We've agreed to supply a limb clinic with left prosthetic hands for adults who have lost the hand but kept most of the forearm. They need about 40 a year. It's a robotic hand with four fingers and a thumb, worked by a muscle sensor on the forearm. People want to pinch a pen, a key or a small box of up to 150 g, and have the other fingers settle round uneven things. The thumb must move by itself between the side of the palm and across it. Closing should take less than a second. An open hand gets leaned on, so allow 7 N on every finger pad and the thumb pad at once, and a knock on a finger shouldn't wreck its drive.

It has to look like a hand and go through a sleeve: at most 220 mm from wrist face to middle fingertip, and a palm within 100 × 50 mm, thumb aside. Keep it under 450 g without socket and battery. The wearer turns it at the wrist with the other hand, through at least 270° in steps of 45° or finer, and it must then stay put. The clinic's forearm socket is fixed: four M3 screws on a 41 × 10 mm rectangle, a 7.2 V battery good for 17 W, a 5.5 × 2.1 mm barrel plug on the wrist axis, and a sensor lead with a 3.5 mm jack plug. Use is indoors and dry.

We're a small 3D-printing workshop. There's money for a simple mould or two, not for plastic injection tools, and one person puts the hands together at a bench. Aim for €600 a hand in parts and outside work. The clinic's technician should be able to change a broken finger with hand tools.

The designer's answer:

**What the hand has to hold**

A 150 g object weighs 1.5 N. Between two rubber pads with a friction coefficient of 0.5, it needs a pinch of 1.5 / (2 × 0.5) = 1.5 N.

Leaning on the open hand is harsher. On the long fingers the pad lies 88.5 mm from the knuckle, so 7 N makes 0.62 N m there. Four pads together put 28 N about 164 mm above the wrist bearing: 4.6 N m. Hard stops must carry the moments at the knuckles, because no drive of this size can.

**Three motors for five digits**

Hobby servos contain motor, gears and position control for little money, which suits €600. One per finger plus one for the thumb is the obvious layout, but power rules it out. One standard and two micro servos, of which the thumb's is the stronger, stall at 1.5 + 0.7 + 0.9 = 3.1 A. At 5.2 V and 90% converter efficiency that is 18 W, and the battery gives 17. Two more micros would bring it to 26 W. Even without the thumb's it would be 21 W, and in a firm grip all the fingers stall together.

With three servos, only the thumb has to give way. When they draw more than 2.9 A together, which is 17 W, the controller turns the thumb's target back until they don't. With both finger servos stalled that leaves the thumb 0.7 A, and holding a 150 g object takes it about 0.25.

So the index has its own servo, the other three fingers share one, and the third swings the thumb.

The index gets the standard servo, 0.5 N m. At the pinch, with the knuckle at 61°, its linkage multiplies torque by 2.1. The curling fingertip has an effective lever of about 106 mm. A third of stall torque, less 15% for friction, gives 500 / 3 × 2.1 × 0.85 / 106 = 2.8 N. A 0.23 N m micro would give 1.3 N, too little.

This servo lies across the palm with its shaft along the knuckles. Stood upright, it takes 43.3 mm to the top of its horn. A 50 mm palm with 2 mm walls has 46 mm inside, which leaves no room for the control board and its buttons.

**Fingers that curl from one push**

Each finger has a hollow proximal segment and an outer segment with a fixed bend of about 15°. A third joint would add pins and a second link to every finger. A link from the knuckle block crosses the hollow segment and curls the outer one as the knuckle turns 85°. A stalled pinch, 8.4 N at the pad, puts about 90 N in this bowed link, so it is 3.04 mm stainless sheet.

The open stops are printed shoulders. The drive pin, 5.4 mm from the knuckle axis, meets the end of its track with 620 / 5.4 = 115 N. Over two cheeks 3.6 mm thick that is 8 MPa. At the middle joint a square heel takes the push, so the link doesn't.

A torsion spring at each knuckle pushes the finger closed with 19 N mm when open and 10 when shut. The finger's weight makes about 8, so the linkage doesn't rattle whichever way the hand is held.

**The index drive**

Crank, link, rocker and rod bring the torque to the knuckle. At the pinch the crank's working arm is 4.2 mm, so at stall the link carries 500 / 4.2 = 119 N. With the finger shut the arm shrinks to 2.3 mm and the link carries about 220 N; the rod carries up to 240 N. The link and rod are laser-cut stainless. The crank is ABS, with a 2.5 mm pin pressed into it. A printed rocker might reach the strength of ABS at one corner in a knock, so the rocker is milled from brass. Its two 2.5 mm pins are plain and slide into 2.53 mm holes, where retaining compound holds them, because pressing them into brass could crush the printed frame behind. The compound goes into the far cheek's hole and onto the pin's tail, so that the eye between them stays free.

The rod's thrust tries to lift the knuckle block off the frame. Two 2 mm screws in clearance holes would let it shift, so a 3 mm dowel passes through the block's foot: 240 / (3 × 10.5) = 8 MPa in the frame.

**Three fingers on one servo**

A rigid coupling would stop all three fingers when the first one touches. Here each rod hangs on its own arm, which a spring holds forward and which can lag 20°. The springs give from 36 N mm and reach 47 at the stop. Two at their stops ask for 94 N mm. The servo holds about 108 at the coupling, so the third finger still closes.

A knock turns the powered servo back at about 100 N on one stop tooth. That bends the tooth's root to some 140 MPa, four times what ABS stands, so the coupling is milled brass. Its three rods see the same push only in a knock, but it would bring the lower eyes of printed ones near the strength of ABS. So they are cut from 3.04 mm stainless sheet like the index's, with the foot milled thinner beside the spring's leg.

**A thumb that carries its own motor**

The thumb's servo sits in a bracket at the thumb's root and swings with it through 90°, while a fixed arm holds its horn. That keeps the palm free. Both thumb hinges are passive: springs hold them open against stops, a pinch presses them harder onto those stops, and a knock folds them by 10° and 25°.

With the thumb underneath, a 150 g object asks 1.47 N × 51 mm = 75 N mm of this servo, and the thumb's weight takes it to about 83. For long holds I count on a third of stall torque. The three fingers' 0.23 N m micro would give 76, too little. The thumb's is a micro of the same size with 0.3 N m at 5.2 V, which gives 100: a fifth more than needed, as the thumb's weight is estimated. At the same speed it should draw 0.7 × 300 / 230 = 0.9 A at stall.

With 7 N on the pad, the thumb tips with 0.61 N m. A 3 mm dowel below and the servo's shaft 31 mm above take it as a couple of 20 N.

**A wrist that turns and stays put**

Friction alone would have to resist 7 N at about 70 mm from the wrist axis, 0.5 N m, and still turn easily. A pin lock separates the two jobs. A sprung button at the heel of the palm holds a 3 mm steel pin in one of twelve notches, 15.6 mm from the axis: 31 N, or 4 MPa on the printed flank. Pressing it takes 6 to 12 N.

The flange runs on a turned brass hub, and an O-ring squeezed by a fifth takes up 0.3 mm of float. The supply socket sits in the hub on the axis, so turning twists no supply wire. A dam in the pin's track stops the wrist at −150° and 180°, before the outside sensor lead winds up.

**Making 40 a year**

Injection tools are out, so the body parts are filament-printed ABS. Fingers print lying down, with layers lengthwise. The frame prints on its back, so its ribs lie in the layers. Pivot holes are reamed: 1.98 mm where a 2 mm pin is pressed, 2.03 where it runs. Both covers print rim down, so supports touch only the inside.

The mould money goes into rubber. All four fingertips end alike and share one pad mould; the thumb cap has the other. Servos, ball link, pins, screws and inserts are bought.

**Wires, assembly and repair**

No wire enters a finger. The index servo's lead lies taped in a groove of the frame, and the thumb's has a slack loop tied to a post. Leads are long enough to plug in while the board is held clear. A slide switch cuts the supply.

The frame is built up from the wrist: lock, flange and hub, then palm servos, linkages, fingers, thumb, board and covers. With the covers off, a finger is freed by pushing out its drive pin and undoing two screws; the index's dowel comes out too. The drive pins of the middle, ring and little fingers go in from the little finger's side, so the ring finger comes off after the little one, and the middle finger after both.

**Check against the brief**

- Length: met, 197 mm of 220. Palm: met, about 90 × 44 mm of 100 × 50.
- Mass: met by estimate, 395 g of 450. The brass rocker and the three fingers' stainless rods make up 16 g of it, 14 more than in ABS.
- Pinching 150 g: met at the index, 2.8 N against 1.5. Met for long holds with the thumb underneath too: they ask about 83 N mm of a servo good for 100.
- Settling round uneven things: met by the 20° lag, but lightly. These three fingers press with under 1 N each.
- Thumb moving by itself: met, 90°.
- Closing: met unloaded. The index servo turns 146° at about 300°/s, 0.5 s against 1 s.
- 7 N on all pads: to be tested. The finger stops have margin: about 8 MPa, where ABS stands some 35. Each of the two hub inserts farthest from the tipping edge is pulled with about 130 N, and I expect the pads to move about 7 mm as the frame bends.
- Knocks: to be tested. Coupling and rocker are brass and all four rods stainless, because a knock would take printed ones near the strength of ABS or, at the coupling, far past it. The index crank is still ABS: the link's 220 N puts 220 / (2.5 × 4.6) = 19 MPa on its cheeks. Its fork's root must be worked out before release, and the crank milled from brass if it fails.
- Wrist: met, 330° in 30° steps, held by the lock pin at 4 MPa.
- Power: 18 W if everything stalled, which the controller holds to 17 W, the battery's limit; to be tested. Logic and sensor come on top, so the 2.9 A limit must drop by their share.
- Socket screws, barrel plug and jack: met, with M3 inserts on 41 × 10 mm, a 5.5 × 2.1 mm socket on the axis and a 3.5 mm jack.
- Two simple moulds: met. Indoors and dry: met, as nothing needs sealing there. Forty a year by one person: not shown; the hours per hand must be added up.
- Changing a finger with hand tools: to be tested. Neighbouring knuckles stand only about 2.4 mm apart, which leaves little room to push a drive pin out. A drift for that gap must be drawn first.
- €600: not costed. Three hobby servos, printed bodies and one shared pad mould serve it; the milled rocker and the three cut and milled rods add outside work to each hand. Everything has to be priced before release.

The knuckle spring is a known weak spot. Its wire sees about 1,700 MPa with the finger open and may tire within 100,000 strokes. A thicker one doesn't fit the block's slot. This stays open: either the slot is widened for a spring with more coils, or the clinic agrees to replace it as a wearing part.

design.py (build123d, millimetres) builds the pieces and their assembly, and ends with product, the parts list, where each made piece names the folder of its shop programs. Its other words: bodies: what moves as one, the first standing still; joins: how the copies of a body hold; joints: a tree, each at 0 in the pose drawn; after: joints that move first; stops: copies that meet at the end of a range; loops: pins that close a linkage; springs: their two ends; order: each copy with the way it comes from, and how far; show: about six seconds of the product at work; stands: false if it is held, hung or bolted down; mounted: what a wall, door or bench holds; along: threaded on before the wire is fixed; yearly: how many are made in a year; spec: the ratings, loads, sizes and flows of such a product; drives: what moves each axis; tools: tool points with their payload; harnesses: wires and cables with their ends, holds and runs, cut to length. Part 1 of 3:

FILE: design.py
"""Left prosthetic hand: five printed digits, three hobby servos, one control board."""
import functools
import math

from build123d import *


# x runs toward the thumb, y from the back of the hand into the palm, z from the wrist to the fingertips.

# ---- Pivots and screws
PIN, PIN_TIGHT, PIN_FREE = 2, 1.98, 2.03  # hinge pin: pressed into a reamed hole in one piece, running in a reamed one in the other
STOUT, STOUT_TIGHT, STOUT_FREE = 2.5, 2.48, 2.6  # the pins of the thumb's base and of the index drive
STOUT_RUN = 2.53  # the index link's reamed eyes, and the rocker's holes, in which retaining compound holds the pins
SHAFT, SHAFT_TIGHT, SHAFT_FREE = 3, 2.98, 3.03
KNURL, KNURL_RISE, KNURL_TEETH = (0.3, 1.6), 0.035, 12  # the knurl at a pin's end, which bites into its cheek
PILOT, CLEAR, HEAD_ROOM = 1.6, 2.3, 4.4  # 2 mm tapping screw
M3_CLEAR, M3_HEAD_ROOM, INSERT_D, INSERT_L = 3.2, 6.2, 4, 5  # ISO 7380 M3 screw in a heat-set insert
LEAD_IN = 0.3
PLAY = 0.25  # between printed faces
BAR_T, BAR_R, EYE_R = 3.3, 1.7, 2.4  # links and rods: the thickness for which their lane has room, half width, eye
LINK_T, INDEX_LINK_T = 3.04, 1.9
ROD_PLAY, ROD_SINK = 0.05, 0.4  # the land between the countersinks lets a rod lean 1.3 degrees each way on its pins
ROD_TOP_R, ROD_RELIEF = 2.25, 3  # a rod's top eye, and the hollow that clears the knuckle spring when the finger is shut
ROD_FOOT_X = 0.9  # the flank of a rod's foot that has a spring's leg beside it
FORK_GAP = 2.05  # half the gap round the index rod's leaning eye

# ---- Fingers: knuckle centre, fan, arch, knuckle to middle joint, middle joint to tip
FINGER_PITCH, MIDDLE_X = 21, 9
SHORT, LONG, LONG_OUTER = 42, 47.5, 55
FINGERS = {
    "index": ((MIDDLE_X + FINGER_PITCH, 1.5, 94), 5.3, 4, SHORT, 50.5),
    "middle": ((MIDDLE_X, -0.5, 94.5), 1, 0, LONG, LONG_OUTER),
    "ring": ((MIDDLE_X - FINGER_PITCH, 0, 88.5), -3.3, -5, LONG, LONG_OUTER),
    "little": ((MIDDLE_X - 2 * FINGER_PITCH, 3, 82), -7.6, -10, SHORT, 47),
}
KNUCKLE_TRAVEL = 85
BLOCK_W, BLOCK_R, BLOCK_FACE = 5.5, 7.6, (-8.7, -7.8)  # knuckle block: half width, head, and the wall across its back
SLOT_W = BAR_T / 2 + PLAY  # half the lane of link and rod
DECK, TANG_Y, TANG_END = -8.7, 4, -15.5  # the block's shoulder and tang
GUSSET = ((0.8, DECK), (TANG_Y, -14))  # braces the tang
TANG_SCREWS, TANG_SEAT = [(-2.8, -12.4), (2.8, -12.4)], 10.5
BRIDGE_Y, BRIDGE_END = 14, -18
FOOT, FOOT_R, FOOT_PIN = (2, -16), 3.5, (-11.3, 10.7)  # the index block's foot, (y, z), and the dowel that ties it to the rocker's lugs
DISC_R, DISC_W = 8, 9.3
KNUCKLE_COLLAR, COLLAR_EDGE = ((1, 3.4), 6.9, 8.9), 2.4  # centre, radius, half width
DRIVE_R, DRIVE_ANGLE = 5.4, 222  # drive pin in the knuckle discs, from +y toward +z
ANCHOR = (0.5, 5.3)  # the link's pin in the block, (y, z)
CURL = (2.65, 2.35)  # the link's pin in the outer segment
PROXIMAL_W, CHEEK_R, TANG_W = 8.5, 5.8, 4.5
LID_Y, LID_W, LID_FROM, LID_SHORT = 4.6, 6.2, 10, 10.5  # proximal cover
LID_SCREWS, LID_SEAT = [(-4.1, 14), (4.1, 21)], 6.1
WINDOW_W, WINDOW_Z, WINDOW_FLOOR = 4.3, (14.3, 32.7), 3
GROOVE_W = 1.45  # half the slot from the middle joint to the window
BEND_Z, BACK_SLOPE, PAD_SLOPE = 26, 17, 14  # the fixed bend of the fingertip
HEEL_Z, STOP_GAP = -4.2, 0.05  # the middle joint's open stop
HOOKS = ((-2.6, 2.6), (-1.1, 18))  # return spring: eye in the proximal's fin, eye in the window
HOOK_EYE, HOOK_BAR = 0.7, 1  # each hook, 2 inside, closes round a bar this square
RETURN_WIRE, RETURN_D, RETURN_COILS, RETURN_TENSION = 0.25, 2.5, 36, 0.3  # close-wound, with this initial tension in N
PAD_FROM, PAD_SEAT, PAD_NAIL, PAD_MIDDLE = (7.4, -18), (3.5, 6), -1.4, -14  # rubber fingertip, from the tip: its edge, its round seat, its seam on the nail side
LEG_GROOVE = ((0.9, 2.3), 6.5, 14.5)  # for the knuckle spring's leg in the proximal cover: sides, floor, end

# ---- Palm shell: z, x from, x to, back, palm on the little side, palm on the thumb side,
#      then the corners: back-little, back-thumb (x, y), palm-thumb (x, y)
PALM_ROWS = [
    (3.4, -30, 39.5, -5.5, 25, 25, 5, 12, 16, 16, 11, 6),
    (5, -33, 43.5, -8.3, 28.2, 28.2, 7, 14.5, 19, 19, 14, 8),
    (8, -35.3, 47, -10.3, 30.4, 30.4, 8.5, 16, 21, 21, 16, 9.5),
    (12, -36.6, 49, -11.5, 31, 31, 9, 18, 22, 22, 17, 10),
    (19, -37.7, 50.3, -12.5, 31, 31, 9, 19, 23, 22, 17, 10),
    (26, -38.6, 50, -13, 31, 31, 9, 19, 23, 22, 17, 10),
    (32, -39.2, 45.5, -13, 31, 31, 9, 15.5, 18, 21, 19, 10),
    (39, -39.6, 40.5, -13, 31, 30.7, 9, 12, 13, 19, 21, 10),
    (45, -39.7, 40, -13, 31, 30.3, 9, 11.5, 12, 19, 22, 10),
    (60, -39.7, 40.6, -12.7, 30.5, 29.5, 9, 11.5, 12, 23, 24, 10),
    (76, -40, 42, -12.2, 28, 26, 9, 11.5, 12, 25, 22, 10),
    (96, -40, 42.5, -11.5, 24, 22, 9, 11.5, 12, 26, 19.5, 10),
]
CROWN = 1 / 900  # the back falls away by this times x squared
WALL, SEAM_Y, TOP_ROUND = 2, 5, 1
TOP_EDGE = [(45, 72), (42.3, 77.5), (39.3, 84.5), (35.5, 88.6), (30, 90.7), (16, 91.7), (7, 90.3), (-2, 87.7), (-15, 83.8), (-30, 79.8), (-37, 77.3), (-42, 73)]
ROOF = [(-46, 69.3), (-23, 73.8), (-2, 79.5), (16, 83.5), (30, 80.8), (42, 74), (54, 64)]  # top of the palm cover, (x, z)
COVER_SCREWS = [(0.2, 69.5, -10), (37.3, 71.7, -4.2), (33.9, 39.4, -7), (28.5, 7.4, -4.2), (-28.7, 7.4, -3.6), (-35.5, 58.7, -6), (-35, 33.7, -6)]  # x, z, y of the seat
PALM_SCREWS = [(-20, 11, 27.4), (14, 11, 27.4), (-27.5, 65, 19.5), (19, 77.3, 17)]
RECESS_D, WELL_R, SEAT_T = 5.5, 3.75, 1.3
LIGHT, LIGHT_D = (0.2, 39), 3.5
BUTTON_D, BUTTON_R, BUTTON_ANGLES, BUTTON_STROKE = 8.4, 7.7, (180, 0, 270), 0.25
SPINE = [(-18, 10), (8, 10), (8, 26), (15, 35), (15, 80), (-9, 80), (-9, 58), (-18, 47)]  # the frame's plate on the palm side of the index servo, (x, z)
LEAD_GROOVE, LEAD_FLOOR = ((-14, 55), (11, 26)), 26.1  # for the index servo's lead, across the spine

# ---- Wrist
WRIST_Y, FLANGE_OVAL, FLANGE_T, NECK_R, NECK_TOP = 10.5, (27, 18.5), 3, 18.1, 8.2
WRIST_TURN = (-150, 180)  # a dam in the lock's track keeps the sensor's lead from winding up
SOCKET_BOLTS = [(x, y) for x in (-20.5, 20.5) for y in (-5, 5)]  # M3 inserts for the forearm socket
HUB_BORE, HUB_PLAY = 21, 0.05  # reamed; the play comes off the journal
WRIST_FLOAT = 0.3  # between the hub's head and the flange's printed shoulder
HUB_HEAD_R, HUB_FACE, HUB_HEAD, HUB_PILOT_R, HUB_PILOT_H = 15, 0.3, 2.8, 5, 1
HUB_SCREW_R, HUB_SEAT = 8, 2.1
HUB_RECESS_R, JACK_SEAT, JACK_THREAD = 5.15, 2.4, 8
RING_CORD, RING_ROOM = 1.5, (2, 1.2)  # the O-ring is squeezed a fifth along the axis: it takes up the float, and keeps the unlocked wrist from spinning
BASE_Z = (NECK_TOP, 14.4)
LOCK_R, LOCK_STROKE, LOCK_NOTCHES, LOCK_DEPTH, LOCK_PIN_L = 15.6, 2.6, 12, 3, 10
NOTCH_W = SHAFT + 0.4  # the lock's printed notches and track
LOCK_X, LOCK_Y, LOCK_Z, LOCK_PLAY = (-8, 4), (23.1, 30.2), (8.3, 15.4), 0.15  # the button ends under the palm's surface
LOCK_SPRING, LOCK_SPRING_L = (-4.7, LOCK_Y[0] - LOCK_STROKE, 12.3), 8.6

# ---- Servos: case length, width, over the ears, ear holes along and across, ear hole, case above and below the ears,
#      axis from the near end, collar and its height, gear cover, spline with its teeth and height, horn screw, horn arm and its length in a crank
MICRO = dict(length=22.8, width=12.2, ears=32.3, along=27.8, across=0, hole=2.2, up=6.8, down=15.9, axis=6.1, collar=11.6, collar_h=4, gear=5.6, spline=4.8, teeth=21, spline_h=3, screw=2, arm_t=1.5, stub=5)
STANDARD = dict(length=40.4, width=20, ears=54.5, along=49.5, across=10, hole=4.4, up=10, down=26.7, axis=10.1, collar=13, collar_h=1.6, gear=10, spline=5.9, teeth=25, spline_h=3.8, screw=3, arm_t=2, stub=7.5)
EAR_T, HORN_WALL, HORN_ARM_R = 2.5, 1.2, 2
THUMB_HORN = 9.5  # axis to the screw in the arm's tip
WASHER_T = 0.5
CRANK_T, CRANK_FLOOR, CRANK_WEB_R, CRANK_PIN_L = 8, 1.2, 8, 7  # the index crank and its pin

# ---- Finger drives
INDEX_SERVO_AT, GROUP_SERVO_AT = (5.8, 13.5, 52), (-27.5, 10.9, 41)
INDEX_CRANK, GROUP_CRANK = (6.5, 30), (5.5, 12)  # throw, and the pin's angle on the servo with the hand open; clear of dead centre, so that a knock turns the servo back
HORN_ANGLE, FORK_ANGLE = 130, -64  # of the index crank, from its pin
HUB_OUT = 3.2  # of coupling and rocker
ARM_R, ARM_ANGLE, ARM_TRAVEL = 6.5, 214, 68  # the arms that push the rods
COUPLING_LEVER, ROCKER_LEVER = (9.3, 220), (11.65, 16.5)  # length and angle of the levers that the cranks work
COUPLING_AT = (0, 1.7, -20.5)  # from the ring finger's knuckle
GROUP_LINK_X, LEVER_PIN_L, COUPLING_SHAFT = -9.8, 7, (-27.8, 27.3)  # along the coupling
ROCKER_AT, ROCKER_ROD_X, ROCKER_HUB_X, ROCKER_SHAFT = (0, 1.7, 68.7), 27.7, 21, (17.3, 39.3)
LINK_PIN_L, ROCKER_PIN_L, ROCKER_FORK_X, ROCKER_LUG_R = 9, 10, 17.7, 3.4  # each of the rocker's forks is as wide as its pin
ROCKER_WEB, ROCKER_BELLY = (5, 1.3, 4.4), (1.5, 0.4, 4)  # the lever's deep middle and the hub's full side, (y, z, r)
LINK_CHEEK_R, ROD_CHEEK_R = 2.9, 3.1  # round the pins of the index link and rod
LINK_GAP = INDEX_LINK_T / 2 + PLAY  # half the slot in crank and rocker
BALL_D, BALL_W, BALL_EYE = 3.5, 3.8, (5.8, 2)  # ball link: ball, hollow ball over its collars, eye
BALL_STUD, STUD_THREAD = 4.3, 2.5
YIELD, YIELD_ARM_T, YIELD_ARM_X = 20, 2.28, 2.3  # each of the three fingers has a sprung arm of 0.09 inch brass, which can lag this far behind the coupling
BAY, BAY_FLOOR, YIELD_PIN_L = (-3, 4.7), -2.8, 10  # the room of an arm and its spring, from the finger's middle plane
STOP_W, STOP_Z, STOP_T, STOP_NOTCH, STOP_CORNER = 3.7, (5.25, 6.9), 2.4, 2.9, 0.85  # the coupling's stop teeth: half width, root and top, the middle finger's thickness, and the others' blind notches
BAR_OUT, BAR_X, WAIST_Z = 5, (-6.3, 7.5), 2.8  # the coupling's round back bridges the ring finger's bay; its waist passes a boss of the frame
LEDGE_T, LEDGE_REACH, LEDGE_PAST = 1, (2.5, 5.3), 0.9  # the ledges under the fixed legs of the outer springs
SEAT_ANGLES = {"middle": 330, "ring": 48, "little": 330}  # the ring finger's spring bears on the floor of its bay

# ---- Torsion springs: wire, mean diameter, degrees wound, width from leg to leg, fixed and moving leg, degrees of preload
KNUCKLE_SPRING = (0.5, 4.8, 2144, 3.1, (7, 14.5), 170)  # unwinds as it closes a finger, from 19 N mm to 10; the finger's weight makes 8
YIELD_SPRING = (0.7, 4.4, 1987, 4.2, (5, 6.4), 68)  # gives from 36 N mm, a third of what the servo holds at the coupling, and has 47 at the stop
RING_YIELD_SPRING = (0.7, 4.4, 1909, 4.2, (4, 6.4), 65)  # the same moments
SPACER_L = 3  # the knuckle spring's arbor

# ---- Thumb
THUMB_AT, THUMB_LEAN = (39, 12, 24), (-11.5, -9, -10)
SWING, BASE_TRAVEL, TIP_TRAVEL = (-65, 25), 10, 25
THUMB_SOLE, THUMB_FLOOR, LEDGE = -1.5, 2.5, -1.8
PIVOT_Z, PIVOT_PLUG, PLUG_INSERT_D = (-9.8, 2.2), 4, 5  # the pivot slides in from below through an insert, and a grub screw shuts it in
GATE_T, GATE_H, GATE_LUG = 1.6, 7.5, (-5.5, -2.5)  # the bracket's near end, from the servo's ears
SILL = (17.6, 20.3)  # the palm cover's edge, which slides under the thumb
BASE_HINGE, TIP_HINGE, TIP_ANGLE = (11.2, 6.7), (40.9, 29.7), 31.5
BRACKET_W, BRACKET_END, TOE_Z = 8.6, 21.8, 10.5
THUMB_W, BOSS_W, BOSS_R, THUMB_TANG = 10.8, 12.4, 7.7, 5.5
THUMB_COLLAR = ((13.2, 9.5), 7, 11.4)
BASE_SPRING, BASE_SPRING_L = ((25.2, 25.8), -35), 9  # seat and slope
TIP_SPRING_Y, TIP_SPRING_L = -5.9, 10.5
CAP_Z, STUB_END = 26.7, (-8.2, 46)
# z, half width, pad side, nail side, corners on the pad side (x, y) and on the nail side
THUMB_ROWS = [(-6, 8, -8, 4.5, 5, 5, 3), (8, 8, -8, 5.5, 5, 5, 3), (17, 8, -8, 4.8, 5.2, 5.5, 3), (27, 8, -8.6, 4, 5.2, 5.5, 3), (34, 8, -11.8, 1, 5.2, 5.5, 3),
              (41, 8, -13.8, -2, 5.2, 6, 3), (47.3, 7.9, -12.8, -4, 5.1, 5.5, 2.4), (51.2, 7.6, -11, -5.3, 4.8, 3.8, 1.4), (53.2, 6.3, -9.3, -6.3, 3.5, 1.8, 0.8)]
ARM_FOOT, ARM_SCREW = ((29.7, 37.4), (0.5, 6.5), (56, 62.3)), (33.4, -4.7, 59.1)

# ---- Control board, in (x, z)
BOARD_Y, BOARD_T = -4.5, 1.6
BOARD_OUTLINE = [(-32.5, 12.5), (29.5, 12.5), (29.5, 41), (28, 42.5), (28, 60), (-15.7, 60), (-17, 58.2), (-17, 29), (-32.5, 29)]
BOARD_SCREWS = [(-16.3, 15.7), (2.5, 15.7), (26, 15.7), (26, 37)]
SENSOR_JACK_Z, TIE_AT = 17.6, (22.4, 12, 31)
SOCKETS = {"J1": (-8, 18), "J3": (13.5, 17.5), "J4": (22, 24.5), "J5": (-26.5, 25.3)}  # battery; index, thumb and three-finger servo
POWER_SWITCH_AT, POWER_BODY, POWER_LEVER, POWER_TRAVEL = (-26.4, 12.4, 17), (12.7, 6.9, 8), (4, 3, 4), 4
SWITCH_BODY, SWITCH_STEM = (6, 3.5, 3.4), (5.2, 2.5, 7.1)

CUT, KEEP, SIDES = Mode.SUBTRACT, Mode.INTERSECT, (-1, 1)
X, Y, Z, HERE = Vector(1, 0, 0), Vector(0, 1, 0), Vector(0, 0, 1), Location()


# ---------------------------------------------------------------- places

def polar(r, angle):
    return r * math.cos(math.radians(angle)), r * math.sin(math.radians(angle))


def point(place, *p):
    return (place * Pos(*p)).position


def way(place, v):
    return point(place, *v) - place.position


def aim(start, along):
    """A place at start whose z axis runs along."""
    return Plane(origin=start, z_dir=along).location


def collar_top(servo):
    return servo["up"] + servo["collar_h"]


def horn_top(servo):
    return collar_top(servo) + servo["spline_h"] + HORN_WALL


def horn_low(servo):
    return collar_top(servo) + 0.5


def ear_holes(servo):
    middle = servo["axis"] - servo["length"] / 2
    return sorted({(middle + s * servo["along"] / 2, t * servo["across"] / 2) for s in SIDES for t in SIDES})


def hung(top, bottom, across):
    """The place of a rod whose origin is its top eye and whose other eye lies down its z axis."""
    up = (top - bottom).normalized()
    return Plane(origin=top, x_dir=across - up * across.dot(up), z_dir=up).location


KNUCKLE = {n: Pos(*f[0]) * Rot(0, f[1], 0) * Rot(0, 0, f[2]) for n, f in FINGERS.items()}
MIDDLE = {n: KNUCKLE[n] * Pos(0, 0, f[3]) for n, f in FINGERS.items()}
DRIVE, ARM, LEVER = polar(DRIVE_R, DRIVE_ANGLE), polar(ARM_R, ARM_ANGLE), polar(*COUPLING_LEVER)
WRIST = Pos(0, WRIST_Y, 0)
HUB_SCREWS = [polar(HUB_SCREW_R, a) for a in (45, 135, 225, 315)]
HUB_R, HUB_TOP = (HUB_BORE - HUB_PLAY) / 2, BASE_Z[0] + HUB_PILOT_H
THUMB = Pos(*THUMB_AT) * Rot(THUMB_LEAN[0], 0, 0) * Rot(0, THUMB_LEAN[1], 0) * Rot(0, 0, THUMB_LEAN[2])
ON_BASE = Pos(0, *TIP_HINGE) * Rot(-TIP_ANGLE, 0, 0)
THUMB_TIP = THUMB * ON_BASE
EAR_Z = THUMB_FLOOR + MICRO["down"]
IN_BRACKET = Pos(0, 0, EAR_Z) * Rot(0, 0, -90)
THUMB_SERVO = THUMB * IN_BRACKET
BASE_SPRING_AT = Pos(0, *BASE_SPRING[0]) * Rot(BASE_SPRING[1] - 90, 0, 0)
TIP_SPRING_AT = Pos(0, TIP_SPRING_Y, -THUMB_TANG)
ARM_INSERT = aim((ARM_SCREW[0], ARM_FOOT[1][0], ARM_SCREW[2]), -Y)
PLUG_AT = THUMB * aim((0, 0, PIVOT_Z[0] - PIVOT_PLUG), -Z)
INDEX_SERVO = Plane(origin=INDEX_SERVO_AT, x_dir=Z, z_dir=X).location
GROUP_SERVO = Plane(origin=GROUP_SERVO_AT, x_dir=-Z, z_dir=-Y).location
INDEX_CRANK_AT, GROUP_HORN_AT = INDEX_SERVO * Rot(0, 0, INDEX_CRANK[1]), GROUP_SERVO * Rot(0, 0, GROUP_CRANK[1])
INDEX_HORN_AT = INDEX_CRANK_AT * Rot(0, 0, HORN_ANGLE)
INDEX_EARS = [ear_holes(STANDARD)[k] for k in (0, 2, 3)]  # the fourth hole lies over the supply socket
BOARD = Plane.XZ.offset(-BOARD_Y).location
BUTTON_XZ = [(LIGHT[0] + polar(BUTTON_R, a)[0], LIGHT[1] + polar(BUTTON_R, a)[1]) for a in BUTTON_ANGLES]
BUTTONS = [BOARD * Pos(*p, BOARD_T) * Rot(0, 0, a) for p, a in zip(BUTTON_XZ, BUTTON_ANGLES)]
POWER_SWITCH = Plane(origin=POWER_SWITCH_AT, x_dir=Y, z_dir=-X).location
COUPLING = KNUCKLE["ring"] * Pos(*COUPLING_AT)


def lane(name):
    """Where a finger's middle plane crosses the coupling's pin at half travel."""
    normal = way(KNUCKLE[name], X)
    return round((KNUCKLE[name].position - point(COUPLING, 0, -ARM_R, 0)).dot(normal) / way(COUPLING, X).dot(normal), 1)


LANE = {n: lane(n) for n in ("middle", "ring", "little")}
COUPLING_X = (LANE["little"] + BAY[1], LANE["middle"] + BAY[0])
BAYS_X = (LANE["little"] + BAY[0], LANE["middle"] + BAY[1])
ROCKER = Pos(*ROCKER_AT)
ROCKER_X = (ROCKER_HUB_X, ROCKER_ROD_X + ROCKER_PIN_L / 2)
LINK_FORK, ROD_FORK = (ROCKER_FORK_X, ROCKER_FORK_X + LINK_PIN_L), (ROCKER_X[1] - ROCKER_PIN_L, ROCKER_X[1])
CRANK_MIDDLE = horn_low(STANDARD) + CRANK_PIN_L / 2
PUSHER = {"index": ROCKER * Pos(ROCKER_ROD_X, 0, 0), **{n: COUPLING * Pos(x, 0, 0) for n, x in LANE.items()}}
HAND = {"middle": 1, "ring": 1, "little": -1}  # the little finger's bay lies beyond the coupling's end, so its spring is wound left-handed
YIELD_PIN_X = {n: YIELD_ARM_X + YIELD_ARM_T - YIELD_PIN_L if hand > 0 else BAY[0] for n, hand in HAND.items()}


def rod_ends(name, shut=0):
    return point(KNUCKLE[name], 0, *polar(DRIVE_R, DRIVE_ANGLE - shut * KNUCKLE_TRAVEL)), point(PUSHER[name], 0, *polar(ARM_R, ARM_ANGLE - shut * ARM_TRAVEL))


def rod_place(name, shut=0):
    return hung(*rod_ends(name, shut), way(KNUCKLE[name], X))


def spring_legs(sizes, hand=1):
    """Root and tip of both legs of a torsion spring that is wound anticlockwise about z."""
    wire, mean, angle, width, legs, preload = sizes
    ends = ((Pos(mean / 2, 0, -hand * width / 2), -legs[0]), (Rot(0, 0, angle) * Pos(mean / 2, 0, hand * width / 2), legs[1]))
    return [(root.position, point(root, 0, length, 0)) for root, length in ends]


KNUCKLE_SPRING_AT = {n: place * Plane.YZ.location for n, place in KNUCKLE.items()}
YIELD_SPRING_AT = {n: PUSHER[n] * Plane.YZ.offset((BAY[0] + YIELD_ARM_X) / 2).location * Rot(0, 0, SEAT_ANGLES[n]) for n in LANE}
INDEX_LINK_FOOT = point(INDEX_CRANK_AT, INDEX_CRANK[0], 0, CRANK_MIDDLE)
INDEX_LINK_TOP = point(ROCKER, INDEX_LINK_FOOT.X, *polar(*ROCKER_LEVER))
GROUP_LINK_FOOT = point(GROUP_HORN_AT, GROUP_CRANK[0], 0, horn_top(MICRO) + BALL_STUD)
GROUP_LINK_TOP = point(COUPLING, GROUP_LINK_X, *LEVER)
INDEX_LINK_L, GROUP_LINK_L = (INDEX_LINK_TOP - INDEX_LINK_FOOT).length, (GROUP_LINK_TOP - GROUP_LINK_FOOT).length
RETURN_LINE = Vector(0, *HOOKS[1]) - Vector(0, *HOOKS[0])
RETURN_HOOK = 2.4  # from each eye to the coil
RETURN_L = round(RETURN_LINE.length - 2 * RETURN_HOOK, 1)
RETURN_AT = aim((0, *HOOKS[0]), RETURN_LINE) * Pos(0, 0, RETURN_HOOK)


def tip_place(length):
    """The end of an outer segment. All four ends are alike, and lie on the slope of the fixed bend."""
    return Pos(0, (length - LONG_OUTER) * math.tan(math.radians((BACK_SLOPE + PAD_SLOPE) / 2)), length)


# ---------------------------------------------------------------- sketches and features

def outline(*corners):
    """A sketch drawn anticlockwise like a belt: (u, v) is a sharp corner, (u, v, r) the centre of an arc, hollow if r < 0."""
    wheels = [(Vector(c[0], c[1]), c[2] if len(c) > 2 else 0) for c in corners]
    pairs = list(zip(wheels, wheels[1:] + wheels[:1]))
    normals = [math.degrees(math.atan2((b - a).Y, (b - a).X) - math.acos((r - s) / (b - a).length)) for (a, r), (b, s) in pairs]
    edges = []
    for k, ((a, r), (b, s)) in enumerate(pairs):
        before, after = normals[k - 1], normals[k]
        if r:
            turn = (after - before) % 360 - (360 if r < 0 else 0)
            edges.append(Edge.make_three_point_arc(*(a + Vector(*polar(r, before + turn * t)) for t in (0, 0.5, 1))))
        edges.append(Edge.make_line(a + Vector(*polar(r, after)), b + Vector(*polar(s, after))))
    return Face(Wire(edges))


def rounded_box(us, vs, r):
    return outline((us[0] + r, vs[0] + r, r), (us[1] - r, vs[0] + r, r), (us[1] - r, vs[1] - r, r), (us[0] + r, vs[1] - r, r))


def sector(r, start, end):
    a, m, b = (Vector(*polar(r, angle)) for angle in (start, (start + end) / 2, end))
    return Face(Wire([Edge.make_line((0, 0), a), Edge.make_three_point_arc(a, m, b), Edge.make_line(b, (0, 0))]))


def span(middle, half):
    return middle - half, middle + half


def grown(sizes, by=PLAY):
    return sizes[0] - by, sizes[1] + by


def slab(sketch, between, mode=Mode.ADD, plane=Plane.YZ, at=HERE):
    """Extrudes a sketch between two offsets of its plane."""
    place = at * plane.offset(min(between)).location
    extrude(sketch.moved(place), amount=max(between) - min(between), dir=way(place, Z), mode=mode)


def block(xs, ys, zs, mode=Mode.ADD, at=HERE):
    with Locations(at * Pos(min(xs), min(ys), min(zs))):
        Box(*(max(s) - min(s) for s in (xs, ys, zs)), align=Align.MIN, mode=mode)


def boss(start, along, length, r, mode=Mode.ADD, at=HERE):
    with Locations(at * aim(start, along)):
        Cylinder(r, length, align=(Align.CENTER, Align.CENTER, Align.MIN), mode=mode)


def turned(profile, mode=Mode.ADD, at=HERE):
    """Revolves a profile (r, z) about the z axis of a place."""
    revolve(outline(*profile).moved(at * Plane.XZ.location), Axis(at.position, way(at, Z)), mode=mode)


def bore(start, along, depth, d, at=HERE, through=False, lead=LEAD_IN):
    """A hole with a lead-in chamfer, at both ends if it goes through."""
    r = d / 2
    far = [(r, depth - lead), (r + lead, depth)] if through else [(r, depth)]
    turned([(0, 0), (r + lead, 0), (r, lead), *far, (0, depth)], CUT, at * aim(start, along))


def cross_bore(yz, xs, d, at=HERE):
    bore((xs[0], *yz), X, xs[1] - xs[0], d, at, through=True)


def screw_hole(seat, inward, through, head=HEAD_ROOM, above=8, at=HERE, taper=0, clear=CLEAR):
    """A counterbore over the seat and a clearance hole under it."""
    turned([(0, -above), (head / 2 + taper * above, -above), (head / 2, 0), (clear / 2, 0), (clear / 2, through), (0, through)], CUT, at * aim(seat, inward))


def disc(yz, xs, r, edge):
    """A hinge boss with a rounded outer rim."""
    depth = abs(xs[1] - xs[0])
    turned([(0, 0), (r - 0.4, 0), (r, 0.4), (r - edge, depth - edge, edge), (0, depth)], at=aim((xs[0], *yz), X * (xs[1] - xs[0])))


def collar(yz, r, half):
    """The round shoulder by which a pair of hinge bosses runs into its segment."""
    turned([(0, -half), (r - COLLAR_EDGE, COLLAR_EDGE - half, COLLAR_EDGE), (r - COLLAR_EDGE, half - COLLAR_EDGE, COLLAR_EDGE), (0, half)], at=aim((0, *yz), X))


def section(z, x0, x1, back, palm0, palm1, ax, ay, bx, by, cx, cy, dx, dy, crown):
    """A level section: a crowned back, two flanks and a palm side, joined by four rounded corners."""
    def corner(p, apex, q):
        return [p, *([u + 0.55 * (v - u) for u, v in zip(end, apex)] for end in (p, q)), q]

    xa, xb, xc, xd = x0 + ax, x1 - bx, x1 - cx, x0 + dx
    a, b = (xa, back + crown * xa * xa), (xb, back + crown * xb * xb)
    curves = [[a, ((xa + xb) / 2, back + crown * xa * xb), b],
              corner(b, (x1, b[1] + 2 * crown * xb * bx), (x1, b[1] + by)), [(x1, b[1] + by), (x1, palm1 - cy)],
              corner((x1, palm1 - cy), (x1, palm1), (xc, palm1)), [(xc, palm1), ((2 * xc + xd) / 3, palm1), ((xc + 2 * xd) / 3, palm0), (xd, palm0)],
              corner((xd, palm0), (x0, palm0), (x0, palm0 - dy)), [(x0, palm0 - dy), (x0, a[1] + ay)],
              corner((x0, a[1] + ay), (x0, a[1] - 2 * crown * xa * ax), a)]
    return Wire([Edge.make_bezier(*[(*p, z) for p in curve]) for curve in curves])


def skin(rows, count, crown=0):
    """A loft through sections at even steps, on curves that pass through the rows without overshooting them."""
    steps = [math.hypot(b[0] - a[0], max(abs(v - u) for u, v in zip(a[1:6], b[1:6]))) for a, b in zip(rows, rows[1:])]
    rates = [[(v - u) / h for u, v in zip(a, b)] for a, b, h in zip(rows, rows[1:], steps)]
    slopes = [rates[0], *([2 * p * q / (p + q) if p * q > 0 else 0 for p, q in zip(a, b)] for a, b in zip(rates, rates[1:])), rates[-1]]
    sections = []
    for i in range(count):
        s, k = i * sum(steps) / (count - 1), 0
        while k < len(steps) - 1 and s > steps[k]:
            s, k = s - steps[k], k + 1
        t, h = s / steps[k], steps[k]
        sections.append(section(*[(1 + 2 * t) * (1 - t) ** 2 * a + t * (1 - t) ** 2 * h * p + t * t * (3 - 2 * t) * b + t * t * (t - 1) * h * q
                                  for a, b, p, q in zip(rows[k], rows[k + 1], slopes[k], slopes[k + 1])], crown))
    return Solid.make_loft(sections)


def digit_skin(rows, count=22):
    return skin([(z, -w, w, y0, y1, y1, rx, ry, rx, ry, min(r, rx), r, min(r, rx), r) for z, w, y0, y1, rx, ry, r in rows], count)


# ---------------------------------------------------------------- fingers

@functools.cache
def proximal_skin(length):
    w = PROXIMAL_W
    rows = [(0, w, -6, 7, 4.5, 4.5, 2.4), (9, w, -6.2, 9, 6, 5.7, 2.4), (length / 2, w, -5.9, 8.7, 7.5, 6.3, 2.4), (length - 8, w, -5.5, 7.5, 5.2, 4.6, 2.4), (length, w, 0.6 - CHEEK_R, 0.6 + CHEEK_R, 3.7, 3.6, 2.4)]
    for angle, half, r in ((25, w, 3.5), (45, 8.1, 3.3), (62, 7.3, 2.4), (77, 6.2, 1.1)):  # the round end of the cheeks
        y, z = polar(CHEEK_R, angle)
        rows.append((length + z, half, 0.6 - y, 0.6 + y, half - 5, r, min(r, 2.4)))
    return digit_skin(rows, 26)


def lid_outline(length, gap=0):
    return rounded_box(span(0, LID_W + gap), grown((LID_FROM, length - LID_SHORT), gap), 1.5)


def finger_block(tang):
    """Carries one finger: its knuckle pin, the fixed end of its link, and the slot for its rod and its spring."""
    wire, mean, angle, width, legs, preload = KNUCKLE_SPRING
    wall, floor = (mean + wire) / 2, -legs[0] - 0.4
    with BuildPart() as part:
        slab(outline((0, 0, BLOCK_R), (-BLOCK_R, -1), (BLOCK_FACE[0], -1), (BLOCK_FACE[0], DECK), *tang), span(0, BLOCK_W))
        slab(outline((BLOCK_FACE[1], -10), (-1, -10), (-1, floor), (wall, floor), (wall, -3.6), (9, -4.9), (9, 9), (BLOCK_FACE[1], 9)), span(0, SLOT_W), CUT)
        with BuildSketch(Plane.YZ):  # the drive pin's track; its ends are the knuckle's hard stops
            with BuildLine():
                track = CenterArc((0, 0), DRIVE_R, DRIVE_ANGLE, -KNUCKLE_TRAVEL)
            SlotArc(track, PIN + 0.4)
        extrude(amount=BLOCK_W, both=True, mode=CUT)
        cross_bore((0, 0), span(0, BLOCK_W), PIN_FREE)
        cross_bore(ANCHOR, span(0, BLOCK_W), PIN_TIGHT)
        for x, z in TANG_SCREWS:
            bore((x, BLOCK_R, z), -Y, 6.5, PILOT)
    return part.part


def make_knuckle_block():
    return finger_block([*GUSSET, (TANG_Y + 1, TANG_END), (BLOCK_R - 0.5, TANG_END), (BLOCK_R, TANG_END + 0.5)])


def make_index_block():
    """The index rod's thrust goes back to the rocker's lugs through a dowel in this block's foot, and not through its screws"""
    with BuildPart() as part:
        add(finger_block([(FOOT[0] - FOOT_R, DECK), (*FOOT, FOOT_R), (BLOCK_R - 0.5, BRIDGE_END), (BLOCK_R, BRIDGE_END + 0.8)]))
        cross_bore(FOOT, span(0, BLOCK_W), SHAFT_FREE)
    return part.part


def proximal(length):
    """A fork at each end, hollow between them for the link."""
    inner, head, tang = BLOCK_W + PLAY, BLOCK_R + 0.3, TANG_W + PLAY
    joint = Pos(0, 0, length)
    with BuildPart() as part:
        add(proximal_skin(length))
        collar(*KNUCKLE_COLLAR)
        slab(outline((0, 0, head), (-head, -4), (12, -4), (12, head)), span(0, inner), CUT)
        for s in SIDES:
            disc((0, 0), (s * inner, s * DISC_W), DISC_R, 0.7)
            slab(outline((-8, HEEL_Z), (-3.2, HEEL_Z), (-1.8, -5.9), (-0.2, -6.3), (2.2, -8.3), (10, -8.3), (10, 8), (-8, 8)), (s * SLOT_W, s * tang), CUT, at=joint)
        # the link's lane, which leaves a tongue over the middle joint
        slab(outline((-5, 0), (12, 0), (12, length + 8), (-8, length + 8), (-8, length - 0.8), (-3.6, length - 0.8), (-3.6, 20), (-5, 9)), span(0, SLOT_W), CUT)
        slab(outline((-5.4, -2), (-3.6, -2), (*HOOKS[0], HOOK_EYE + HOOK_BAR), (-5, 2)), span(0, HOOK_BAR / 2), at=joint)  # fin for the return spring
        boss((-2, *HOOKS[0]), X, 4, HOOK_EYE, CUT, joint)
        slab(lid_outline(length, 0.2), (-LID_Y, -12), CUT, Plane.XZ)
        cross_bore((0, 0), span(0, DISC_W), PIN_TIGHT)
        cross_bore(DRIVE, span(0, DISC_W), PIN_TIGHT)
        cross_bore((0, length), span(0, PROXIMAL_W + 0.1), PIN_TIGHT)
        for x, z in LID_SCREWS:
            bore((x, LID_Y, z), -Y, 5.5, PILOT)
    return part.part


def proximal_cover(length):
    sides, floor, end = LEG_GROOVE
    with BuildPart() as part:
        add(proximal_skin(length))
        slab(lid_outline(length), (-LID_Y, -12), KEEP, Plane.XZ)
        block(sides, (LID_Y, floor), (LID_FROM, end), CUT)
        for x, z in LID_SCREWS:
            slab(outline((x, z, HEAD_ROOM / 2), (2 * x, z, HEAD_ROOM / 2)), (-LID_SEAT, -12), CUT, Plane.XZ)
            boss((x, LID_Y, z), Y, 4, CLEAR / 2, CUT)
    return part.part


def link_eyes(length):
    return ANCHOR, (CURL[0], length + CURL[1])


def link_outline(length):
    """Bowed near the knuckle, to pass under the segment's back when the finger is closed."""
    start, end = link_eyes(length)
    return outline((*start, 2.25), (1.6, 9.2, 2.8), (10.2, length - 9, -6), (*end, 2.25), (-0.7, length - 0.4, -2), (2.2, length - 10, 2), (-1.95, 9.3, -2.3))


def finger_link(length):
    with BuildPart() as part:
        slab(link_outline(length), span(0, LINK_T / 2))
        for eye in link_eyes(length):
            boss((-LINK_T / 2, *eye), X, LINK_T, PIN_FREE / 2, CUT)
    return part.part


@functools.cache
def outer_skin(length):
    def bent_row(run, w, drop, lift, rx, ry, r, shift=Vector()):
        back, pad = -4.2 + run * math.tan(math.radians(BACK_SLOPE)) + drop, 7 + run * math.tan(math.radians(PAD_SLOPE)) - lift
        return BEND_Z + run + shift.Z, w, back + shift.Y, pad + shift.Y, rx, ry, r

    shift = tip_place(length).position - tip_place(LONG_OUTER).position
    end = [(10, 6.6, 0, 0, 5.6, 5.5, 3.3), (4.5, 6.3, 0, 1.7, 5.3, 4.7, 3), (1.5, 5, 0.1, 4.2, 4, 2.9, 2.1), (0, 2.5, 0.7, 6.7, 1.6, 1.1, 0.8)]
    return digit_skin([(-6, 6.7, -5.6, 7, 5, 4.5, 3), (5, 6.7, -5.6, 7.5, 5.4, 5, 3), (15, 6.7, -5.2, 7, 5.7, 5.6, 3.3), (BEND_Z - 2, 6.7, -4.6, 6.8, 5.7, 5.6, 3.3),
                       bent_row(3, 6.7, 0, 0, 5.7, 5.6, 3.3), *[bent_row(LONG_OUTER - BEND_Z - short, *sizes, shift) for short, *sizes in end]], 28)


def pad_outline():
    """The rubber's share of a fingertip, from the side."""
    (y, z), (centre, r) = PAD_FROM, PAD_SEAT
    return outline((y, z), (20, z), (20, 2), (0, 2), (0, PAD_NAIL), (centre, PAD_NAIL - r, -r))


def outer_segment(length):
    """Middle and end phalanx in one piece, with a window in its back for the spring that keeps the link's pins loaded."""
    heel, (y, z) = HEEL_Z + STOP_GAP, HOOKS[1]
    eye = [(z + 1.1 - HOOK_EYE, 1.1), (z + 4.5, 2.1), (z + 7, 1.9), (z + 4.5, 2.1)]
    with BuildPart() as part:
        add(outer_skin(length))
        # its square heel lands on the proximal segment, and takes a push on the open finger off the link
        slab(outline((-9, heel), (-2.7, heel), (0, 0, 4.9), (5.5, -1.5), (9, 6), (20, 6), (20, 70), (-9, 70)), span(0, 9), KEEP)
        for s in SIDES:  # flats for the cheeks of the proximal segment
            slab(outline((-8, -8), (12, -8), (12, 18), (4, 15), (0, 12), (-3.2, 6.1), (-8, 6.1)), (s * TANG_W, s * 9), CUT)
        slab(outline((-8, -8), (12, -8), (12, -2), (-2, -2), (-3, -0.6), (-8, -0.6)), span(0, SLOT_W + PLAY), CUT)
        slab(outline((-8, -8), (12, -8), (12, 5.4), (0, 5.4), (0, -0.6), (-8, -0.6)), span(0, LINK_T / 2 + PLAY), CUT)
        slab(outline((-8, -2), (0.3, -2), (1.2, WINDOW_Z[0] + 1), (-8, WINDOW_Z[0] + 1)), span(0, GROOVE_W), CUT)
        block(span(0, GROOVE_W), (0, 2.6), (6.6, 11.5), CUT)
        slab(rounded_box(span(0, WINDOW_W), WINDOW_Z, 0.5), (9, -WINDOW_FLOOR), CUT, Plane.XZ)
        for wall, mode in ((HOOK_BAR, Mode.ADD), (0, CUT)):  # the eye that takes the spring's hook
            slab(outline(*[(0, at, r + wall) for at, r in eye]), (HOOK_BAR / 2 - y, -WINDOW_FLOOR), mode, Plane.XZ)
        block(span(0, 0.8), (y + HOOK_BAR / 2, WINDOW_FLOOR), (z - 2, z + 1), CUT)
        if length == LONG_OUTER:
            boss((0, WINDOW_FLOOR, WINDOW_Z[1] - 1.3), -Y, 3.5, 1.8)
        slab(pad_outline(), span(0, 9), CUT, at=tip_place(length))
        cross_bore((0, 0), span(0, TANG_W), PIN_FREE)
        cross_bore(CURL, span(0, TANG_W), PIN_TIGHT)
        cross_bore((4.4, 10.4), span(0, TANG_W), PILOT)
    return part.part


def make_short_proximal():
    return proximal(SHORT)


def make_long_proximal():
    return proximal(LONG)


def make_short_cover():
    return proximal_cover(SHORT)


def make_long_cover():
    return proximal_cover(LONG)


def make_short_link():
    return finger_link(SHORT)


def make_long_link():
    return finger_link(LONG)


def make_index_outer():
    return outer_segment(FINGERS["index"][4])


def make_long_outer():
    return outer_segment(FINGERS["middle"][4])


def make_little_outer():
    return outer_segment(FINGERS["little"][4])


def make_grip_pad():
    """Covers the underside of a fingertip and its end, with which the index meets the thumb."""
    with BuildPart() as part:
        add(outer_skin(LONG_OUTER).moved(tip_place(LONG_OUTER).inverse()))
        slab(pad_outline(), span(0, 9), KEEP)
    return part.part


# ---------------------------------------------------------------- finger drives

def rod_eyes(name):
    """Centre, axis, flanks and bore of both eyes. The knuckles are fanned, so each eye is drilled midway between its pin's open and shut direction."""
    opened, shut = (rod_place(name, k).inverse() for k in (0, 1))
    sizes = [(span(0, LINK_T / 2), PIN), ((-LINK_T / 2, ROD_FOOT_X), PIN) if name in LANE else (span(0, LINK_T / 2), STOUT)]
    return [(point(opened, *centre), (way(opened * pin, X) + way(shut * pin, X)).normalized(), xs, d + ROD_PLAY)
            for centre, pin, (xs, d) in zip(rod_ends(name), (KNUCKLE[name], PUSHER[name]), sizes)]


def rod_bores(name):
    for centre, along, xs, d in rod_eyes(name):
        bore(centre + along * (xs[0] - PLAY), along, xs[1] - xs[0] + 2 * PLAY, d, through=True, lead=ROD_SINK + PLAY)


def rod_foot_z(name):
    top, foot = rod_ends(name)
    return -(top - foot).length


SHUT_KNUCKLE = polar(-DRIVE_R, DRIVE_ANGLE - KNUCKLE_TRAVEL)  # from a rod's top eye


def rod(name):
    """Cut from the same sheet as the index rod; its foot is milled thinner beside the spring's leg."""
    foot = rod_foot_z(name)
    with BuildPart() as part:
        block(span(0, LINK_T / 2), span(0, BAR_R), (0, foot))
        for z, r in ((0, ROD_TOP_R), (foot, EYE_R)):
            boss((-LINK_T / 2, 0, z), X, LINK_T, r)
        block((ROD_FOOT_X, LINK_T), span(0, 3), (foot - 3, foot + 5), CUT)
        rod_bores(name)
        boss((-LINK_T, *SHUT_KNUCKLE), X, 2 * LINK_T, ROD_RELIEF, CUT)
    return part.part


def index_rod_outline():
    """Waisted, to pass the wall across the back of its knuckle block."""
    foot, waist = rod_foot_z("index"), BAR_R + ROD_RELIEF
    return outline((0, 0, ROD_TOP_R), (-waist, -3, -ROD_RELIEF), (-waist, foot + 3.5, -ROD_RELIEF), (0, foot, EYE_R + 0.1), (waist, foot + 3.5, -ROD_RELIEF),
                   (0, -7.5, BAR_R), (*SHUT_KNUCKLE, -ROD_RELIEF))


def make_index_rod():
    """Of steel: its servo stalls, or is turned back, at 140 to 240 N in this rod."""
    with BuildPart() as part:
        slab(index_rod_outline(), span(0, LINK_T / 2))
        rod_bores("index")
    return part.part


def make_middle_rod():
    return rod("middle")


def make_ring_rod():
    return rod("ring")


def make_little_rod():
    return rod("little")


def index_link_outline():
    """Bowed round the horn's hub, beside which it lies when the finger is closed."""
    foot = -INDEX_LINK_L
    return outline((0, 0, 2.4), (-2.2, foot + 6, 4.4), (0, foot, 2.15), (2.35, foot + 6.15, -4.4))


def make_index_link():
    with BuildPart() as part:
        slab(index_link_outline(), span(0, INDEX_LINK_T / 2))
        for z in (0, -INDEX_LINK_L):
            boss((-INDEX_LINK_T / 2, 0, z), X, INDEX_LINK_T, STOUT_RUN / 2, CUT)
    return part.part


def make_index_crank():
    """A forked crank. The stub of the horn's arm drives it by a pocket behind the fork, and the horn's screw holds it on."""
    servo, throw = STANDARD, INDEX_CRANK[0]
    low, hub, horn = horn_low(servo), servo["spline"] / 2 + HORN_WALL, Rot(0, 0, HORN_ANGLE)
    with BuildPart() as part:
        slab(outline((0, 0, hub + 1.5), (throw, 0, LINK_CHEEK_R)), (low, low + CRANK_T), plane=Plane.XY)
        slab(rounded_box((0, servo["stub"] + 1.1), span(0, hub - 0.4), 1.6), (low, low + CRANK_T), plane=Plane.XY, at=horn)
        slab(sector(CRANK_WEB_R, 0, 180), (low, low + CRANK_T), plane=Plane.XY)
        block((-0.5, 12), span(0, 12), span(CRANK_MIDDLE, LINK_GAP), CUT, Rot(0, 0, FORK_ANGLE))
        boss((0, 0, low), Z, CRANK_T, hub - 0.2)
        bore((0, 0, low), Z, horn_top(servo) - low, 2 * hub + 0.2)
        block((0, servo["stub"] + 0.1), span(0, HORN_ARM_R + 0.1), (low, horn_top(servo)), CUT, horn)
        boss((0, 0, low), Z, CRANK_T, servo["screw"] / 2 + 0.15, CUT)
        boss((0, 0, horn_top(servo) + CRANK_FLOOR), Z, CRANK_T, servo["screw"] * 0.8 + 0.6, CUT)
        boss((throw, 0, low), Z, CRANK_T, STOUT_TIGHT / 2, CUT)  # the pin is pressed through both cheeks, and its knurl bites into the outer one
        turned([(throw - 0.2, 0), (throw + 3.5, -2.6), (throw + 3.5, 0)], CUT, Pos(0, 0, low + CRANK_T) * Rot(0, 0, FORK_ANGLE))  # passes the thumb servo's ear
    return part.part


COUPLING_TURN = ARM_ANGLE + YIELD / 2 - 90  # the coupling is drawn with its notches upward
LEVER_EYE = polar(COUPLING_LEVER[0], COUPLING_LEVER[1] - COUPLING_TURN)
LEVER_FORK, LEVER_GAP = span(GROUP_LINK_X, LEVER_PIN_L / 2), span(GROUP_LINK_X, BALL_W / 2 + 0.1)
STOP_FLANKS = span(0, polar(ARM_R, YIELD / 2)[1] + PIN / 2)
LEDGES_X = tuple(LANE[n] + (BAY[0] + YIELD_ARM_X) / 2 + HAND[n] * (LEDGE_PAST - YIELD_SPRING[3] / 2) for n in ("little", "middle"))


def ledge_corners():
    seat, turn = sum(YIELD_SPRING[:2]) / 2, Rot(0, 0, SEAT_ANGLES["middle"] - COUPLING_TURN)
    near, far = LEDGE_REACH
    return [tuple(point(turn, seat + t, -reach, 0))[:2] for t, reach in ((LEDGE_T, far), (LEDGE_T, near), (0, near), (0, far))]


def coupling_outline(back):
    return outline((0, 0, back), (STOP_W, STOP_Z[1]), (*LEVER_EYE, EYE_R), (-STOP_W, STOP_Z[1]), *[p for p in ledge_corners()[:2] if math.hypot(*p) > back])

def coupling_cuts():
    """Plan and floor of each cut from above. The fork flares where the ball link leans, and each arm's pin stops on the flanks of a notch."""
    def across(xs, flare=0):
        return outline((xs[0] - flare, -14), (xs[1], -14), (xs[1], 14), (xs[0], 14), *([(xs[0], -1.5)] if flare else []))

    notches = {"little": COUPLING_X[0], "ring": BAY[0], "middle": COUPLING_X[1] - STOP_T / 2}
    return {"outer teeth": (across((LEVER_FORK[0] - 12, LEVER_FORK[0])), STOP_Z[1]), "inner teeth": (across((LEVER_FORK[1], LEDGES_X[1] + 2)), STOP_Z[1]),
            "waist": (across((BAY[0], COUPLING_X[1] - STOP_T)), WAIST_Z), "bay": (across(BAY), BAY_FLOOR), "fork": (across(LEVER_GAP, 3), WAIST_Z),
            **{f"{name} notch": (rounded_box(span(x, STOP_NOTCH), STOP_FLANKS, STOP_CORNER), STOP_Z[0]) for name, x in notches.items()}}


def make_coupling():
    """Rocks on its shaft and takes three arms along, each by a spring: a finger that meets the object stays, and the others go on.
    It is of brass, for a knock puts about 100 N on one tooth before the servo is turned back."""
    with BuildPart() as part:
        slab(coupling_outline(HUB_OUT), COUPLING_X)
        slab(coupling_outline(BAR_OUT), BAR_X)
        slab(outline(*ledge_corners()), LEDGES_X)
        for plan, floor in coupling_cuts().values():
            slab(plan, (floor, LEVER_EYE[1] + 2 * EYE_R), CUT, Plane.XY)
        boss((LEVER_FORK[0], *LEVER_EYE), X, LEVER_PIN_L, PIN_TIGHT / 2, CUT)
        cross_bore((0, 0), COUPLING_X, SHAFT_FREE)
    return part.part


def yield_arm_outline():
    return outline((0, 0, 2.5), (*ARM, 2.2))


def make_yield_arm():
    with BuildPart() as part:
        slab(yield_arm_outline(), (0, YIELD_ARM_T))
        for eye, d in (((0, 0), SHAFT_FREE), (ARM, PIN_TIGHT)):
            boss((0, *eye), X, YIELD_ARM_T, d / 2, CUT)
    return part.part


def make_index_rocker():
    """The two-armed rocker between the index crank and the index rod. It is of brass, for a knock could break a printed one."""
    lever, hub = polar(*ROCKER_LEVER), (0, 0, HUB_OUT)
    with BuildPart() as part:
        slab(outline(hub, ROCKER_WEB, (*lever, LINK_CHEEK_R), ROCKER_WEB), LINK_FORK)
        slab(outline(hub, ROCKER_BELLY), ROCKER_X)
        for cheek in zip(ROD_FORK, span(ROCKER_ROD_X, FORK_GAP)):
            slab(outline(ROCKER_BELLY, (*ARM, ROD_CHEEK_R)), cheek)
        slab(outline((2.2, -4.5), (16, -4.5), (16, 7), (8.6, 7), (8.6, 4.7), (3.7, -1)), span(INDEX_LINK_TOP.X, LINK_GAP), CUT)  # follows the link's flank, and leaves a solid web between the cheeks
        block((LINK_FORK[0], ROCKER_X[0]), (-6, ROCKER_LUG_R + 0.3), span(0, 7), CUT)  # room for the frame's lug
        cross_bore((0, 0), ROCKER_X, SHAFT_FREE)
        cross_bore(lever, LINK_FORK, STOUT_RUN)
        cross_bore(ARM, ROD_FORK, STOUT_RUN)
    return part.part


def make_coupling_shaft():
    return make_pin(SHAFT, COUPLING_SHAFT[1] - COUPLING_SHAFT[0])


# ---------------------------------------------------------------- thumb

POCKET_W, POCKET_Y = MICRO["width"] / 2 + 0.2, grown((-MICRO["axis"], MICRO["length"] - MICRO["axis"]), 0.2)


def make_thumb_bracket():
    """The cup that carries the thumb's servo and swings with it. The servo slides in from the near end, with its lead trailing."""
    near, top = POCKET_Y[0] - GATE_T, EAR_Z
    with BuildPart() as part:
        slab(rounded_box(span(0, POCKET_W + 1.2), (near, 8), 0.4), (0, top), plane=Plane.XY)
        slab(rounded_box(span(0, BRACKET_W), (5, BRACKET_END), 1), (0, top), plane=Plane.XY)
        boss((0, 0, 0), -Z, -THUMB_SOLE, 4.2)
        slab(outline((BRACKET_END, 5), (24.8, TOE_Z - 1.2), (24.8, TOE_Z), (BRACKET_END, TOE_Z)), span(0, 7))  # the thumb's open stop
        slab(outline((21.7, 14.8), (23.9, 17.6), (23.9, 24.2), (21.7, 25.2)), span(0, 2.5))  # post for the spring
        block(span(0, 2.5), span(0, 2.3), (-2, 0), at=BASE_SPRING_AT)
        turned([(0, 0), (1.4, 0), (1.1, 1.6), (0, 1.6)], at=BASE_SPRING_AT)
        slab(rounded_box(span(0, POCKET_W), (near - 2, POCKET_Y[1]), 0.6), (THUMB_FLOOR, top), CUT, Plane.XY)
        block(span(0, BRACKET_W), (near, POCKET_Y[0] + 0.1), grown(GATE_LUG, 0.1), CUT, Pos(0, 0, top))
        bore((0, 0, THUMB_SOLE), Z, THUMB_FLOOR - THUMB_SOLE, SHAFT_FREE)
        cross_bore(BASE_HINGE, span(0, BRACKET_W), STOUT_FREE)
        bore((*ear_holes(MICRO)[0], 0), -Z, 6.5, PILOT, IN_BRACKET)
    return part.part


def make_thumb_gate():
    """The post under the servo's near ear. It slides in with the servo, and its lugs hold that end down."""
    ys = (POCKET_Y[0] - GATE_T, POCKET_Y[0])
    with BuildPart() as part:
        slab(outline((-6.1, ys[1]), (-6.1, ys[0]), (-1.2, -8.7, 2.3), (1.2, -8.7, 2.3), (6.1, ys[0]), (6.1, ys[1])), (EAR_Z - GATE_H, EAR_Z), plane=Plane.XY)
        block(span(0, POCKET_W + 1.2), ys, GATE_LUG, at=Pos(0, 0, EAR_Z))
        bore((*ear_holes(MICRO)[1], 0), -Z, 6.5, PILOT, IN_BRACKET)
    return part.part


def make_thumb_base():
    """Straddles the bracket; a pinch presses it on its open stop, a knock folds it against its spring."""
    inner = BRACKET_W + PLAY
    with BuildPart() as part:
        slab(outline((15.5, 7, 5), (61.5, -23.7, -50), (40.9, 27.1, 4.5), (41.1, 30.4, 4.9), (37, 32.9, 4.2), (15.6, 23.4, 4.2), (13, 12, 4.2)), span(0, THUMB_W))
        fillet([e for f in part.faces().filter_by(Axis.X) for e in f.edges()], 3.8)
        slab(outline((6, 12), (9.5, 12), (15.6, 23.4, -3.4), (19.1, 29.7), (6, 29.7)), span(0, THUMB_W), CUT)  # a land on the rims of its cheeks
        collar(*THUMB_COLLAR)
        slab(outline((0, -5), (26, -5), (26, TOE_Z + 0.05), (23.1, TOE_Z + 0.05), (27, 23), (26, 27), (20, 27), (18, 33), (0, 33)), span(0, inner), CUT)
        for s in SIDES:
            disc(BASE_HINGE, (s * inner, s * BOSS_W), BOSS_R, 0.8)
        block(span(0, THUMB_TANG + PLAY), span(0, 20), (-THUMB_TANG, 20), CUT, ON_BASE)
        turned([(0, -1), (1.1, -1), (1.1, 0.6), (0.8, 1.5), (0, 1.5)], at=ON_BASE * TIP_SPRING_AT)
        turned([(0, 0), (2.6, 0), (2.2, BASE_SPRING_L), (0, BASE_SPRING_L)], CUT, BASE_SPRING_AT)
        slab(outline((20, 12), (25.7, 14), (27, 21.4), (30.3, 25), (25.2, 29.5), (23, 34), (15, 34)), span(0, 2.8), CUT)  # the spring's post stops the thumb here as it gives
        cross_bore(BASE_HINGE, span(0, BOSS_W), STOUT_TIGHT)
        cross_bore(TIP_HINGE, span(0, THUMB_W), PIN_TIGHT)
    return part.part


@functools.cache
def thumb_skin():
    return digit_skin(THUMB_ROWS, 24)


def thumb_stub():
    """The core on which the soft cap sits"""
    ends = ((-2.4, CAP_Z - 0.5, 4.6, 3), (*STUB_END, 3.8, 1.8))
    return [rounded_box(span(0, w), span(y, t), 1.5).moved(Pos(0, 0, z)) for y, z, w, t in ends]


def make_thumb_tip():
    heel, seat = THUMB_TANG - STOP_GAP, TIP_SPRING_L - THUMB_TANG
    with BuildPart() as part:
        add(thumb_skin())
        # the two flats of its heel are the stops, open and folded
        folded = tuple(point(Rot(0, 0, -TIP_TRAVEL), -11, -heel, 0))[:2]
        slab(outline(folded, (0, 0, heel), (9, -heel), (9, CAP_Z), (-12, CAP_Z)), span(0, 10), KEEP)
        for s in SIDES:
            slab(outline((-12, -8), (9, -8), (9, 9), (1, 11.5), (-12, 16)), (s * THUMB_TANG, s * 10), CUT)
        block(span(0, 2.1), (-12, TIP_SPRING_Y + 2.1), (-8, seat), CUT)
        slab(outline((0, seat, 1.1), (0, 14.5, 1.1)), (7.2, 12), CUT, Plane.XZ)
        turned([(0, seat - 1.5), (0.8, seat - 1.5), (1.1, seat - 0.6), (1.1, seat), (0, seat)], at=Pos(0, TIP_SPRING_Y, 0))
        loft(thumb_stub())
        cross_bore((0, 0), span(0, THUMB_TANG), PIN_FREE)
    return part.part


def make_thumb_cap():
    with BuildPart() as part:
        add(thumb_skin())
        block(span(0, 12), span(0, 20), (-10, CAP_Z), CUT)
        loft(thumb_stub(), mode=CUT)
    return part.part
